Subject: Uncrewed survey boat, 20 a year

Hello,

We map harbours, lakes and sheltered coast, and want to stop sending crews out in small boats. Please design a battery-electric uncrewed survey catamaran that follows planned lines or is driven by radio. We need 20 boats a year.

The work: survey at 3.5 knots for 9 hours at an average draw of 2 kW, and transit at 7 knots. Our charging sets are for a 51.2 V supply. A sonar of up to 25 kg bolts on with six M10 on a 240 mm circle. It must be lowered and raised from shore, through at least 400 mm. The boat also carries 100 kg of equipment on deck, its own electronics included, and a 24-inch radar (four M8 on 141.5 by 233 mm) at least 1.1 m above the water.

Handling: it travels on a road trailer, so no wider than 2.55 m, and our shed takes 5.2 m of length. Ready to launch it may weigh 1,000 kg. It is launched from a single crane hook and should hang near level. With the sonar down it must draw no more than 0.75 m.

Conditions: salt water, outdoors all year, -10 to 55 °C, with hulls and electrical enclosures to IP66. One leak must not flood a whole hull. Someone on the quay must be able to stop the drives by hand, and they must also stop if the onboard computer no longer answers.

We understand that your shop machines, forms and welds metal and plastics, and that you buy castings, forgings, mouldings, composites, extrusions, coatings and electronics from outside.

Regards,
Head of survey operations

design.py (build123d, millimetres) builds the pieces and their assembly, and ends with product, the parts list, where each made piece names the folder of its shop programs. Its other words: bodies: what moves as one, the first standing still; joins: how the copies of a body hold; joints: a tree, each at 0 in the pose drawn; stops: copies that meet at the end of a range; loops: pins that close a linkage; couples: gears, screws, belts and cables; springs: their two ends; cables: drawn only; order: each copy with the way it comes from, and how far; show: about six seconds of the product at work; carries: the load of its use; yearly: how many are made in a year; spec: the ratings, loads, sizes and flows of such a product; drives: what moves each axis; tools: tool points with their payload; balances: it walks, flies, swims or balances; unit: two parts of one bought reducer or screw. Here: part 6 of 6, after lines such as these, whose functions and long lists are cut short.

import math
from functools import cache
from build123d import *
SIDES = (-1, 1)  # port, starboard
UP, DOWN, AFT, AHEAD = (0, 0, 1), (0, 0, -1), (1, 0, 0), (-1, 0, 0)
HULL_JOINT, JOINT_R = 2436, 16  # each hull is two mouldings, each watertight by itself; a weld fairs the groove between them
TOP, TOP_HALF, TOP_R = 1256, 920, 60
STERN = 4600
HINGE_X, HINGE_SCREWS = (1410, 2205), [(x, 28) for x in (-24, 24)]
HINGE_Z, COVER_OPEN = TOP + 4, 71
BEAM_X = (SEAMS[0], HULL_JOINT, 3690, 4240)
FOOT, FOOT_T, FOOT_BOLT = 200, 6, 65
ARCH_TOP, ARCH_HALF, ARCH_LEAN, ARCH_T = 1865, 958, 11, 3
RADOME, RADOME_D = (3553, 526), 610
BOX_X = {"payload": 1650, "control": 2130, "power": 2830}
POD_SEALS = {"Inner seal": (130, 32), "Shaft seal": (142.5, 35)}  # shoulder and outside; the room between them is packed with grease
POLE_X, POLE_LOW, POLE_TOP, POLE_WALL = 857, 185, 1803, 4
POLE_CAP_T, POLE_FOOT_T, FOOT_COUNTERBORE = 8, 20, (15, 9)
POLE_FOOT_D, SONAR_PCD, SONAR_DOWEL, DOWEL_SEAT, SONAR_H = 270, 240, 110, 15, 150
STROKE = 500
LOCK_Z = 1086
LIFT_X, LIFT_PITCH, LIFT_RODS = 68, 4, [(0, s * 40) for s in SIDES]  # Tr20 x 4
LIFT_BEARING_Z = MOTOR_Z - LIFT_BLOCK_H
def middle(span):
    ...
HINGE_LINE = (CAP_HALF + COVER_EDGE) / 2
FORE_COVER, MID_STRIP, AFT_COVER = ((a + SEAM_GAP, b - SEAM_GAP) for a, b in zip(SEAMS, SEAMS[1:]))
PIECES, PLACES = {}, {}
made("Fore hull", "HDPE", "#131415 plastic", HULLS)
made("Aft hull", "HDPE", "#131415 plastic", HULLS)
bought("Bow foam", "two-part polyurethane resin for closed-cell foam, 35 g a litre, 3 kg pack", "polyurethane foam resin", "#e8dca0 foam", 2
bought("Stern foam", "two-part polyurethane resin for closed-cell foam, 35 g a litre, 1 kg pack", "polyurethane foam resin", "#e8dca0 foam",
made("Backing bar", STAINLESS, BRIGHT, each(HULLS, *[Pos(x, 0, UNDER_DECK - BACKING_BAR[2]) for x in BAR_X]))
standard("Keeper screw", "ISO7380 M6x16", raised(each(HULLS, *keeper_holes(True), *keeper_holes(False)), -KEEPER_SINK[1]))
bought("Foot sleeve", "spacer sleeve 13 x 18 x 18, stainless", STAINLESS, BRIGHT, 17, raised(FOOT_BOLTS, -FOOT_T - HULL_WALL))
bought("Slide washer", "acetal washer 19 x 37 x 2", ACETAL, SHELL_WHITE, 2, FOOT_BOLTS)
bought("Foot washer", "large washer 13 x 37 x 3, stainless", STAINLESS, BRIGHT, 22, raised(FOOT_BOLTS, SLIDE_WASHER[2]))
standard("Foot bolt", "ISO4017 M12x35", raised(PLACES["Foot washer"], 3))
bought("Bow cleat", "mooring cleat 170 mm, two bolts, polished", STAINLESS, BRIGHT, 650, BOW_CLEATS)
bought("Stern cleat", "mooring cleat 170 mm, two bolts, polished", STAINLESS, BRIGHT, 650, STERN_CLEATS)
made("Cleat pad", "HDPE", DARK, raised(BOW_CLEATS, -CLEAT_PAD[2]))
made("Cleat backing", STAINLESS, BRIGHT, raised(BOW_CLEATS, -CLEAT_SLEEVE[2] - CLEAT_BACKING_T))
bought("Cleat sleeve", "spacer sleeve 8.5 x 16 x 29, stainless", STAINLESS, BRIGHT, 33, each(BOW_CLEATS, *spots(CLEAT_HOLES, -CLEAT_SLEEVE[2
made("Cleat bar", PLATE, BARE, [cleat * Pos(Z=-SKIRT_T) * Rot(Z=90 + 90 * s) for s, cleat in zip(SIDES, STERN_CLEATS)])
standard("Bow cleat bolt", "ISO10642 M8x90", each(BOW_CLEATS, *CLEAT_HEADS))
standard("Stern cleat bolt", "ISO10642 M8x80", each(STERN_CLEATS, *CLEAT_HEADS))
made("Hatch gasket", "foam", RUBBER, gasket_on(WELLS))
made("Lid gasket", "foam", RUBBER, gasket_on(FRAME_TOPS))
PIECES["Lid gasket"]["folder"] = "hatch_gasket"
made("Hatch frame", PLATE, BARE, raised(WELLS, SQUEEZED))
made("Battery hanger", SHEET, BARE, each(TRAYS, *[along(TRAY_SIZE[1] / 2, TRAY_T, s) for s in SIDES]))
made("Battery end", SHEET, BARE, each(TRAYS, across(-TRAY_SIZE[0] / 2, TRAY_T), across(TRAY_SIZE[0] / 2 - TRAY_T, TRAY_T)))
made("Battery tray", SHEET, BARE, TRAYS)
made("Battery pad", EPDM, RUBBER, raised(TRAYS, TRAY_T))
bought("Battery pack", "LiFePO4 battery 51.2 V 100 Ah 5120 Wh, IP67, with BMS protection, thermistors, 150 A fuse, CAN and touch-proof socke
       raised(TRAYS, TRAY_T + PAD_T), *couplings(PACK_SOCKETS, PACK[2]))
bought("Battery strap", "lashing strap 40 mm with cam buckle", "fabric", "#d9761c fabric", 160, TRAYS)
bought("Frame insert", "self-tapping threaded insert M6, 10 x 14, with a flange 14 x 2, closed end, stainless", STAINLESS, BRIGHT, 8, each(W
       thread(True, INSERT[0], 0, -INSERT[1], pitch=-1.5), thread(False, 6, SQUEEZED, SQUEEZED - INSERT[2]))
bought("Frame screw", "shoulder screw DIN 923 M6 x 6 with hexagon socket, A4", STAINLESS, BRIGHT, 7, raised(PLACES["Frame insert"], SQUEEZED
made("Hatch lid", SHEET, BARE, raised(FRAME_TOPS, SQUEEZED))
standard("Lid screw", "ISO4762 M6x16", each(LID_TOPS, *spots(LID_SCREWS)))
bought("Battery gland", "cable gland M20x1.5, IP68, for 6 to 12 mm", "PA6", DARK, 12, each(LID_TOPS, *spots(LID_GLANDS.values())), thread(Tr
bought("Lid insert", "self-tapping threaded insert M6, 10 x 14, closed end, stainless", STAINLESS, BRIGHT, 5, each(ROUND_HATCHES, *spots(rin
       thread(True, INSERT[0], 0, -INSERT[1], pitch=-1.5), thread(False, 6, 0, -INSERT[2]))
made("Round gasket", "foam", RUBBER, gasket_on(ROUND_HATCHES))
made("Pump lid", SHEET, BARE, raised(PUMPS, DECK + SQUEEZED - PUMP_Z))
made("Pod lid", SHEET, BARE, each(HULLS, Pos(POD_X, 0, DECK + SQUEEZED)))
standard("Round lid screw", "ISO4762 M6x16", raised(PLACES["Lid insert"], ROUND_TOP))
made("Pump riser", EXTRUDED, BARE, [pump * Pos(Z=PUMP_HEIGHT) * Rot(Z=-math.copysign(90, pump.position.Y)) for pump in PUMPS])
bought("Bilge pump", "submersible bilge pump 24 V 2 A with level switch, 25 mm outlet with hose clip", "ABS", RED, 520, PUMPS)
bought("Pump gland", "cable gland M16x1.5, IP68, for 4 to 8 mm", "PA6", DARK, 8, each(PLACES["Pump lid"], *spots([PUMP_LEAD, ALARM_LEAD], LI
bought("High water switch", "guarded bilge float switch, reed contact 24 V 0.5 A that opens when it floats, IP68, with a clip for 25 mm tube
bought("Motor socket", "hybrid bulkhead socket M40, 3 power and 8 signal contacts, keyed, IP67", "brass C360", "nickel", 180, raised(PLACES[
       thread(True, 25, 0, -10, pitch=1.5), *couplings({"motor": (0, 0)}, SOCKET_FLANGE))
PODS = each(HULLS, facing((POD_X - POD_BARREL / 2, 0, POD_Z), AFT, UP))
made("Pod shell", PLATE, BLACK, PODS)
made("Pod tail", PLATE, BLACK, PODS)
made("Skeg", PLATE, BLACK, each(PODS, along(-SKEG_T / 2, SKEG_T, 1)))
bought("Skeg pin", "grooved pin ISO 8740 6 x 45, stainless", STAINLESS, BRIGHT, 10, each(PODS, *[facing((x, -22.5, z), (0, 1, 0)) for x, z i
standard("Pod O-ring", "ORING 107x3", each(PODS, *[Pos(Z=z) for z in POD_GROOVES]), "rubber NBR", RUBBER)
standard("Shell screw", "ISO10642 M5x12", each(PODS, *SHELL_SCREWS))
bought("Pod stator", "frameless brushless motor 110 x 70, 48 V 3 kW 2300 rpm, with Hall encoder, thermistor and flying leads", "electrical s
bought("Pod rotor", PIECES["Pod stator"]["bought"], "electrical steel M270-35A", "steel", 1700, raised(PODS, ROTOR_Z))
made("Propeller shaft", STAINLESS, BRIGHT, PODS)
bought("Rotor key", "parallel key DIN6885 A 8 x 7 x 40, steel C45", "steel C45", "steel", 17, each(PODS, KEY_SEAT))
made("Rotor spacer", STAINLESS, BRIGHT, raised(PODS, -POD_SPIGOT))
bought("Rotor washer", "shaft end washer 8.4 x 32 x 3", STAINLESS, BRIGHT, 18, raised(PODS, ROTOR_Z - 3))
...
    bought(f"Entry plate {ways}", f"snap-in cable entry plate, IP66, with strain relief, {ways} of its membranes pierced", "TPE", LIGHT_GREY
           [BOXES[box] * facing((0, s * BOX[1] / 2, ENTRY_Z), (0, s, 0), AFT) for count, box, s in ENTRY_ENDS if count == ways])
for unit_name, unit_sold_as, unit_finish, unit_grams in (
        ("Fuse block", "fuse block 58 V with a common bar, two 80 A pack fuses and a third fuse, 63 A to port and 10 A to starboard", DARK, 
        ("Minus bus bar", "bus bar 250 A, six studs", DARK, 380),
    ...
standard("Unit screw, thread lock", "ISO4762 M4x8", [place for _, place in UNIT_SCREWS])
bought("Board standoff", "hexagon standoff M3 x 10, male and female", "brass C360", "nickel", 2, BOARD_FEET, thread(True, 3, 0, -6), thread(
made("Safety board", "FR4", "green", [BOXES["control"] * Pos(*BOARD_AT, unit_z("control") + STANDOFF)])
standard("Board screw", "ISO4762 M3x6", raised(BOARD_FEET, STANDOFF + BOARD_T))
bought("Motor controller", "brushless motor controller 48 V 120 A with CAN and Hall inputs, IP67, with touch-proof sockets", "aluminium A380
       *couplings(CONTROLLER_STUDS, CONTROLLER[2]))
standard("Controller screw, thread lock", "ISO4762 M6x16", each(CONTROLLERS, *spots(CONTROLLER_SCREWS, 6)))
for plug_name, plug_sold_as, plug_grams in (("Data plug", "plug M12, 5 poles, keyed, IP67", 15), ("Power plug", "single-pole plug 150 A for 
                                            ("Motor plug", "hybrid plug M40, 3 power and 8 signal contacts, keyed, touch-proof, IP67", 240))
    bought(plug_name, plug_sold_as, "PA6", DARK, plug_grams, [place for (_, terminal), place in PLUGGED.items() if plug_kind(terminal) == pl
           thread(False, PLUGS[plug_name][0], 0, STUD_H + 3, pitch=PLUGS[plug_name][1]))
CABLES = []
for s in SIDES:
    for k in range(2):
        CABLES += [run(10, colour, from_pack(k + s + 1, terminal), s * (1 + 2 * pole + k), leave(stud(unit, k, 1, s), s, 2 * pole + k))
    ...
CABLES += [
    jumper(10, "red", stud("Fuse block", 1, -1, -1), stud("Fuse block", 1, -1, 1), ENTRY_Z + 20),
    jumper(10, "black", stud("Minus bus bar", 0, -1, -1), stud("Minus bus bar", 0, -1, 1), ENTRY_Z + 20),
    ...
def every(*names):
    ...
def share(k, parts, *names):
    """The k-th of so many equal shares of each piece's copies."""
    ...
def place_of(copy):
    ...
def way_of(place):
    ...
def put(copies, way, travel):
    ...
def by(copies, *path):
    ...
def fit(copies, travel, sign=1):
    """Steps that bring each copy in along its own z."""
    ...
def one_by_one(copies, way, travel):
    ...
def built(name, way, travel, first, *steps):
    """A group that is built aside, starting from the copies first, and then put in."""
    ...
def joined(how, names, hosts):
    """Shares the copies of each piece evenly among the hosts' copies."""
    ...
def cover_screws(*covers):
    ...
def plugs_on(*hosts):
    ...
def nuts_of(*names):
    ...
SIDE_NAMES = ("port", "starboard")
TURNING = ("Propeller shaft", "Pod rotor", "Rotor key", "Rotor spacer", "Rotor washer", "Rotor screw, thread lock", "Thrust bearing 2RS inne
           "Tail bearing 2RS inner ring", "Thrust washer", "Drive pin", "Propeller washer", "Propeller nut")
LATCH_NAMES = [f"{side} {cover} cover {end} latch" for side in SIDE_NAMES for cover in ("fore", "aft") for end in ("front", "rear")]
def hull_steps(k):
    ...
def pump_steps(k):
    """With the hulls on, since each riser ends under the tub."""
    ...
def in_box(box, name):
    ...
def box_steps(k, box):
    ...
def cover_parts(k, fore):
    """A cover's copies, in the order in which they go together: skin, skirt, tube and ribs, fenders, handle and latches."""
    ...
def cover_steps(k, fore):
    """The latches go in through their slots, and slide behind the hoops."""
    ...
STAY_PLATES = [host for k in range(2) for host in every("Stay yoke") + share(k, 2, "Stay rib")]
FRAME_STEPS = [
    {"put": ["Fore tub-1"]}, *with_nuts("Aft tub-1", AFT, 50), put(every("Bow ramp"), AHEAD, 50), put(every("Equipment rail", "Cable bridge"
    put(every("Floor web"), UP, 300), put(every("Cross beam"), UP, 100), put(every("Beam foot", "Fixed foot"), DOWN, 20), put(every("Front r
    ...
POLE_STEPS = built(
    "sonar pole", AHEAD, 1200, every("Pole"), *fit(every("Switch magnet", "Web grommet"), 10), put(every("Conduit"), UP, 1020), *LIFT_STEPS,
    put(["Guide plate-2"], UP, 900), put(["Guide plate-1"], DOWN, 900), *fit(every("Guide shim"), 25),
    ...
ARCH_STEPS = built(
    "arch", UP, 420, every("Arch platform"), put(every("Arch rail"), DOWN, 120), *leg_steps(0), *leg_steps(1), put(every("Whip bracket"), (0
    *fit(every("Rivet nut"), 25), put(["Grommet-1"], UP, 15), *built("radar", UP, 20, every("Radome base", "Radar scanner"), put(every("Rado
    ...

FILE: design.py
# In the shop a gas spring is pinned at full length under its open cover, and the cables are laid before the covers go on
ORDER = [
    *FRAME_STEPS, *hull_steps(0), *hull_steps(1),
    *[by([copy for copy in every(name) if place_of(copy).position.X == x + u * FOOT_BOLT], (0, 0, 100), (u * 140, 0, 0), (0, 0, 400))
      for name in ("Slide washer", "Foot washer", "Foot bolt") for x in BEAM_X for u in SIDES],
    put(every("Box buffer", "Motor controller"), UP, 20), *fit(every("Controller screw, thread lock"), 80), put(plugs_on(*every("Motor socket", "Motor controller")), UP, 20),
    *[step for k, box in enumerate(BOX_X) for step in box_steps(k, box)], *[step for k in range(4) for step in pump_steps(k)],
    *fit(every("Well grommet"), 20), *POLE_STEPS, *fit(every("Guide bolt"), 45), put(every("Cover spacer", "Cowl spacer", "Front seam seal", "Seam seal", "Spine seal"), UP, 20),
    *ARCH_STEPS, *fit(every("Arch washer"), 8), *fit(every("Arch bolt"), 45),
    *[step for k, s in enumerate(SIDES) for step in built(f"{SIDE_NAMES[k]} cheek", (0, s, 0), 150, share(k, 2, "Stern cheek"), put(share(k, 2, "Hood corner"), (0, -s, 0), 20),
                                                          put(share(k, 2, "Quarter fender", "Stern fender"), (0, s, 0), 20))],
    *fit(every("Stern cleat"), 20), *fit(every("Stern cleat bolt"), 90),
    *built("hood", AFT, 1000, every("Stern hood"), *fit(every("Stop button", "Main switch"), 70), *fit(nuts_of("Stop button", "Main switch"), 65),
           *fit(plugs_on(*every("Stop button", "Main switch")), 20)), *cover_screws("hood top", "hood"),
    put(every("Gas spring rod", "Gas spring tube"), UP, 200), by(every("Stay pin")[::2], (60, 0, 0), (0, 0, 400)), *fit(every("Stay clip")[::2], 10),
    put(every("Front panel port", "Front panel starboard"), AHEAD, 60), *cover_screws("cheek", "panel"),
    *cover_steps(0, True), *cover_steps(1, True), *fit(every("Hinge screw, thread lock"), 20),
    *[by([pin], (60, 0, 0), (0, -s * 130, -90), (1500, 0, 0), (0, 0, 400)) for s, pin in zip(SIDES, every("Stay pin")[1::2])], *one_by_one(every("Stay clip")[1::2], AHEAD, 10),
    *built("cowl", UP, 700, every("Cowl"), put(every("Bow frame"), UP, 20), put(["Grommet-2"], UP, 15), put(every("Stub antenna", "Bow whip antenna"), UP, 25),
           by(every("Camera"), (0, 0, 19), (0, 200, 0), (200, 0, 0)),
           *fit(every("Stem nut")[4:], 25), *fit(every("Cowl fender"), 20)),
    *[step for k, s in enumerate(SIDES) for step in built(f"{SIDE_NAMES[k]} strip", (0, s, 1), 200, [f"Mid strip {SIDE_NAMES[k]}-1"], put(share(k, 2, "Strip skirt"), (0, s, 0), 20),
                                                          put(share(k, 2, "Strip fender"), (0, s, 0), 20), *fit(every("Charge inlet", "Inlet nut")[:1 - k], 60), *fit(every("Inlet nut")[k:], 60))],
    *cover_screws("cowl", "cowl top", "strip top", "strip"), *cover_steps(0, False), *cover_steps(1, False)]

# Every machine screw without a lock nut goes in with thread lock, which also keeps the stainless off the aluminium; only some names say so
# Screws that touch polycarbonate or ASA, which liquid thread lock would crack, are bought with a polyamide patch to DIN 267-28 instead
JOINS = [
    *joined("weld", ["Aft hull"], every("Fore hull")), *joined("press", ["Bow foam"], every("Fore hull")), *joined("press", ["Stern foam"], every("Aft hull")),
    *joined("weld", ["Battery hanger"], every("Hatch frame")), *joined("weld", ["Battery hanger", "Battery end"], every("Battery tray")),
    *[[end, hanger, "weld"] for k in range(4) for end in share(k, 4, "Battery end") for hanger in share(k, 4, "Battery hanger")],
    *joined("glue", ["Battery pad"], every("Battery tray")), *joined("tie", ["Battery strap"], every("Battery tray")), *joined("tie", ["Battery strap"], every("Battery pack")),
    *joined("weld", ["Pod backing"], every("Pod trunk")), *joined("weld", ["Seat rib", "Cleat bar"], every("Arch seat")),
    *joined("weld", ["Pump lid"], every("Pump riser")), *joined("clamp", ["Bilge pump", "High water switch"], every("Pump riser")),
    *joined("press", ["Skeg pin"], every("Pod tail")), *joined("glue", ["Pod stator"], every("Pod shell")), *joined("press", POD_SEALS, every("Pod tail")),
    *joined("press", ["Tail bearing 2RS inner ring", "Thrust bearing 2RS inner ring"], every("Propeller shaft")),
    *joined("weld", ["Aft tub", "Bow ramp", "Equipment rail"], every("Fore tub")), *joined("weld", ["Equipment rail"], every("Aft tub")),
    *[[f"{name}-{k}", f"{tub_name} tub-1", "weld"] for name in ("Cross beam", "Floor web") for k, tub_name in ((1, "Fore"), (2, "Fore"), (2, "Aft"), (3, "Aft"), (4, "Aft"))],
    *[[web, host, "weld"] for web, beam in zip(every("Floor web"), every("Cross beam")) for host in (beam, *every("Equipment rail"))],
    *[[bridge, "Fore tub-1" if place_of(bridge).position.X < HULL_JOINT else "Aft tub-1", "weld"] for bridge in every("Cable bridge")],
    *[[foot, f"Cross beam-{BEAM_X.index(place_of(foot).position.X) + 1}", "weld"] for foot in every("Beam foot", "Fixed foot")],
    *[[web, host, "weld"] for web, *hosts in zip(every("Front rib", "Mid rib", "Rib"), every("Cross beam"), every("Spine") * 3 + every("Spine tail")) for host in hosts],
    *[[web, "Spine tail-1", "weld"] for web in every("Spine", "Aft hoop")], *[[landing, "Spine-1", "weld"] for landing in every("Aft hoop")[::2]],
    *joined("weld", ["Spine cap", "Stay yoke", "Front hoop port", "Front hoop starboard", "Mid hoop"], every("Spine")),
    *joined("weld", ["Front hoop port", "Front hoop starboard", "Well side"], every("Front rib")), *joined("weld", ["Mid hoop"], every("Mid rib")),
    *[[landing, web, "weld"] for landing, web in zip(every("Aft hoop"), every("Rib") * 2)],
    *[[seat, web, "weld"] for seat in every("Arch seat", "Seat rib") for web in every("Rib")],
    *[[side, host, "weld"] for side in every("Well side") for host in every("Well back", "Bow bulkhead", "Bow ramp", "Cross beam")[:4]],
    ["Bow ramp-1", "Bow bulkhead-1", "weld"],  # a corner seam along the ramp's upper edge, which meets the waves
    *[[cheek, host, "weld"] for cheek in every("Lifting cheek") for host in every("Spine cap", "Lifting web")],
    *[["Lifting web-1", host, "weld"] for host in every("Spine", "Spine cap", "Lifting saddle")], ["Lifting saddle-1", "Mid rib-1", "weld"],
    *[[saddle, host, "weld"] for saddle in every("Lifting saddle") for host in every("Spine", "Mid hoop")],
    *[[nut, clinched[2], "press"] for nut, clinched in zip(every("Clinch nut"), CLINCHED)], *joined("press", ["Seat nut"], every("Arch seat")),
    *[[spacer, host, "glue"] for spacer, host in zip(every("Cover spacer"), every("Mid hoop", "Aft hoop"))],
    *joined("glue", ["Front seam seal", "Cowl spacer"], every("Front hoop port", "Front hoop starboard")), *joined("glue", ["Spine seal"], every("Spine")),
    *[[seal, f"{host}-{k}", "glue"] for seal, host, k in zip(every("Seam seal"), ("Mid hoop", "Mid hoop", "Aft hoop") * 2, (1, 1, 1, 2, 2, 3))],
    *[[boss, web, "weld"] for boss, web in zip(every("Stay boss"), STAY_PLATES)],
    *joined("weld", ["Bow frame"], every("Cowl")), *joined("glue", ["Cowl fender"], every("Cowl")),
    *joined("weld", ["Strip skirt"], every("Mid strip port", "Mid strip starboard")), *joined("glue", ["Strip fender"], every("Strip skirt")),
    *joined("weld", ["Hood corner"], every("Stern cheek")), *joined("glue", ["Quarter fender", "Stern fender"], every("Stern cheek")),
    *joined("weld", RIMS, every("Leg landing")), *joined("weld", RIMS, every("Leg outer plate")), *joined("weld", RIMS, every("Leg inner plate")), ["Whip bracket-1", "Leg outer plate-1", "weld"],
    *joined("weld", ["Leg outer plate", "Leg inner plate", "Arch rail"], every("Arch platform")),
    *[[rail, side, "weld"] for rail in every("Arch rail") for side in every("Leg inner plate")], *joined("press", ["Rivet nut"], every("Arch rail")),
    ["Grommet-1", "Arch platform-1", "snap"], ["Grommet-2", "Cowl-1", "snap"], *joined("snap", ["Light grommet", "Leg grommet"], every("Leg inner plate")),
    ["Well grommet-1", "Well back-1", "snap"], ["Cord grip-1", "Aft bar-1", "press"], *joined("weld", ["Cleat pad"], every("Fore hull")),
    ["Web grommet-1", "Pole-1", "snap"], ["Conduit-1", "Pole-1", "glue"], *joined("weld", ["Nut carrier", "Grip lug"], every("Screw guard")), ["Cord grip-2", "Grip lug-1", "press"],
    *[[f"Entry plate {ways}-{[e for e in ENTRY_ENDS if e[0] == ways].index((ways, box, s)) + 1}", *in_box(box, BOX_PIECES[box][0]), "snap"] for ways, box, s in ENTRY_ENDS],
    *joined("press", ["Sonar dowel"], every("Pole foot")), *joined("glue", ["Switch magnet"], every("Pole")), *joined("clamp", ["Stop collar", "Lift coupling"], every("Lift screw")),
    ["Lift coupling-1", "Lift motor shaft-1", "clamp"], ["Lift bearing 2RS inner ring-1", "Lift screw-1", "press"]]
BODIES = {"boat": every("Fore hull"),
          "pole": every("Pole", "Switch magnet", "Pole cap", "Cap screw", "Pole foot", "Pole foot screw", "Sonar head", "Sonar dowel", "Sonar bolt", "Lift block", "Lift retainer",
                        "Conduit", "Web grommet", "Sonar insulator", "Sonar bush", "Sonar washer", "Foot anode", "Foot anode screw",
                        "Lift bearing 2RS outer ring", "Lift motor", "Motor screw", "Lift rod", "Rod screw", "Arm block", "Block screw", "Antenna arm", "Arm screw", "Antenna screw"),
          "lift screw": every("Lift screw", "Stop collar", "Lift bearing 2RS inner ring", "Lift circlip", "Lift coupling", "Lift motor shaft"),
          "lock pin": every("Lock pin"), "radar scanner": every("Radar scanner")}


def joint(name, kind, on, point, axis, **more):
    return {"name": name, "type": kind, "on": on, "moves": name, "at": [round(v, 2) for v in point], "axis": [round(v, 5) for v in axis], **more}


JOINTS = [{**joint("pole", "slide", "boat", (POLE_X, 0, LOCK_Z), UP, range=[0, STROKE]), "name": "pole lift"},
          joint("lift screw", "hinge", "pole", (POLE_X + LIFT_X, 0, LIFT_BEARING_Z), UP),
          joint("lock pin", "slide", "boat", LOCK[0].position, AFT, range=[0, 8], holds_by=["Lock pin-1", "Lock pin body-1"]),
          joint("radar scanner", "hinge", "boat", (*RADOME, ARCH_TOP), UP)]
LOOPS = []
for k, (s, side_name) in enumerate(zip(SIDES, SIDE_NAMES)):
    BODIES[f"{side_name} propeller"] = share(k, 2, *TURNING) + [f"{side_name.title()} propeller-1"]
    JOINTS.append(joint(f"{side_name} propeller", "hinge", "boat", PODS[k].position, AFT))
    for is_fore, cover_name in ((True, f"{side_name} fore cover"), (False, f"{side_name} aft cover")):
        sheets, ribs, fenders, fittings = cover_parts(k, is_fore)
        latches = [name for name in LATCH_NAMES if name.startswith(cover_name)]
        BODIES[cover_name] = sheets + ribs + fenders + fittings("Latch body", "Latch screw", "Cover handle", "Handle nut")
        JOINS += [[sheets[1], sheets[0], "weld"], *[[web, sheets[0], "weld"] for web in ribs], *[[strip, sheets[1], "glue"] for strip in fenders]]
        unlatched = dict.fromkeys(latches, 90)
        if is_fore:
            BODIES[cover_name] += share(k, 2, "Hinge moving leaf", "Leaf screw", "Leaf nut") + share(2 * k + 1, 4, "Stay boss", "Stay pin", "Stay clip")
            JOINS += [[ribs[0], web, "weld"] for web in ribs[1:]]
            JOINTS.append(joint(cover_name, "hinge", "boat", (HINGE_X[0], s * HINGE_LINE, HINGE_Z), (s, 0, 0), range=[0, COVER_OPEN], after=unlatched))
        else:
            BODIES[cover_name] += share(k, 2, "Cover toe", "Cover hook", "Hook shim", "Hook washer", "Hook screw, nylon patch")
            JOINS += [[toe, sheets[1], "weld"] for toe in share(k, 2, "Cover toe")]
            JOINTS.append(joint(cover_name, "slide", "boat", (middle(AFT_COVER), s * TOP_HALF, TOP), (0, s, 0), range=[0, 1000], after=unlatched, comes_out=True))
        for latch_name in latches:
            n = LATCH_NAMES.index(latch_name)
            BODIES[latch_name] = share(n, 8, "Latch handle")
            JOINTS.append(joint(latch_name, "hinge", cover_name, LATCHES[n].position, way_of(LATCHES[n]), range=[0, 90], holds_by=share(n, 8, "Latch handle", "Latch body")))
    stay_foot, stay_head = STAY_ENDS[k]
    BODIES[f"{side_name} stay rod"], BODIES[f"{side_name} stay tube"] = share(k, 2, "Gas spring rod"), share(k, 2, "Gas spring tube")
    JOINTS += [joint(f"{side_name} stay rod", "hinge", "boat", stay_foot, (s, 0, 0)),
               joint(f"{side_name} stay tube", "slide", f"{side_name} stay rod", stay_head, (stay_head - stay_foot).normalized())]
    LOOPS.append({"between": [f"{side_name} stay tube", f"{side_name} fore cover"], "at": list(stay_head), "axis": list(AFT)})

product = {
    "name": "Uncrewed survey boat (catamaran)",
    "yearly": 20,
    "pieces": PIECES,
    "bodies": BODIES,
    "joins": JOINS,
    "joints": JOINTS,
    "loops": LOOPS,
    "springs": [{"copy": f"Gas spring tube-{k + 1}", "from": ["boat", list(foot)], "to": [f"{SIDE_NAMES[k]} fore cover", list(head)]} for k, (foot, head) in enumerate(STAY_ENDS)],
    "stops": [*[{"joint": f"{name} fore cover", "at": COVER_OPEN, "between": share(k, 2, "Gas spring rod", "Gas spring tube")} for k, name in enumerate(SIDE_NAMES)],
              {"joint": "pole lift", "at": 0, "between": ["Stop collar-1", "Lift nut-1"]}, {"joint": "pole lift", "at": STROKE, "between": ["Stop collar-2", "Lift nut-1"]}],
    "couples": [{"follows": "lift screw", "drive": "pole lift", "ratio": 360 / LIFT_PITCH, "between": ["Lift screw-1", "Lift nut-1"], "unit": True}],
    "drives": [*[{"joint": f"{name} propeller", "by": share(k, 2, "Pod stator", "Pod rotor"), "rated": 12.5, "peak": 25, "speed": 2300 * 6} for k, name in enumerate(SIDE_NAMES)],
               {"joint": "pole lift", "by": ["Lift motor-1", "Lift motor shaft-1"], "rated": 1500, "peak": 2200, "speed": 20},
               {"joint": "radar scanner", "by": ["Radome base-1", "Radar scanner-1"], "rated": 0.3, "peak": 0.6, "speed": 48 * 6}],
    "tools": [{"on": "Pole foot-1", "at": [POLE_X, 0, POLE_LOW - POLE_FOOT_T], "payload_kg": 25}],
    "balances": True,  # it floats; ashore it needs a trailer or cradle
    "carries": [{"on": every("Equipment rail"), "newtons": 1000}],
    # Supply rails:
    #   51.2 V: four packs (25 mm2, 80 A fuse each) > two linked fuse blocks > on each side a 100 A feeder fuse > a pole of the isolator > a contactor > a motor
    #     controller, 60 A, and 120 A for seconds. Minus returns by the two linked bus bars. The key switch on the stern throws the isolator; its handle overrides it.
    #     A fuse block's inner studs are its common bar; each pack, the charge lead and the pump converter's lead has an outer stud, behind its own fuse.
    #   Charging, 50 A: inlet > two-pole charge contactor > 63 A fuse > packs. The charger feeds its coil through the inlet's pilot contacts, which make last and
    #     break first, so the inlet is dead without a plug; its break contact lies in the line of the main coils, so the pods cannot run on a shore lead.
    #   24 V, 20 A: isolated converter > safety board, which feeds contactor coils, lift driver and the arch.
    #   12 V, 30 A: isolated converter > fuse block > vehicle computer (5 A), and survey computer > radio router (20 A). Both converters hang on the contactors' fused live studs.
    #   24 V, 8 A, always on: 10 A fuse ahead of the isolator > pump converter > a 4 A fuse for each bilge pump, which has its own level switch.
    # High water switches, one in each of the four rooms: contact inputs of the vehicle computer, which raises the alarm ashore; a broken lead raises it too.
    # Pod motors and their Hall encoders: flying leads through the pod's gland to the socket in the pod's lid, and a hybrid cable from there to the controller.
    # CAN: both controllers hang on one bus of the vehicle computer, and each pack reports charge, temperature and trips on another.
    # Lift motor and encoder: lift driver, by the loop in the pole. Limit switches: inputs of the safety board, which reports by RS-485.
    # Stop buttons: in series with the contactor coils and the board's watchdog switch, so that either one cuts pods and lift; pumps, lights and radios stay on.
    # Sonar: survey computer, by the loop in the pole. Pole camera and bow antennas: radio router.
    # Port leg: 24 V to the navigation hub (compass, weather station, AIS whip and puck, antenna, port light), and from there by a hybrid cable
    #   to the radar interface (radar, lookout cameras, antenna, starboard light). Starboard leg: Ethernet from the vehicle computer.
    "cables": CABLES,
    "order": ORDER,
    "show": [{"move": {"port propeller": 720, "starboard propeller": -720, "radar scanner": 180, "pole lift": STROKE}, "seconds": 2},
             {"move": {"port propeller": 1800, "starboard propeller": -1800, "radar scanner": 450, "pole lift": 0}, "seconds": 2},
             {"move": dict.fromkeys(LATCH_NAMES[:2] + LATCH_NAMES[4:6], 90), "seconds": 0.5},
             {"move": {"port fore cover": COVER_OPEN, "starboard fore cover": COVER_OPEN}, "seconds": 1.5}],
    # "ip" is that of hulls, pods, boxes and units; the deck under the covers is wet, and drains
    "spec": {"size": [STERN, None, None], "grams": 750000, "volts": 51.2, "watts": 2000, "run_hours": 9, "ip": 66, "use": "outdoor, wet", "celsius": [-10, 55],
             "mates": [["Pole foot-1", f"PCD {SONAR_PCD}"]]}}
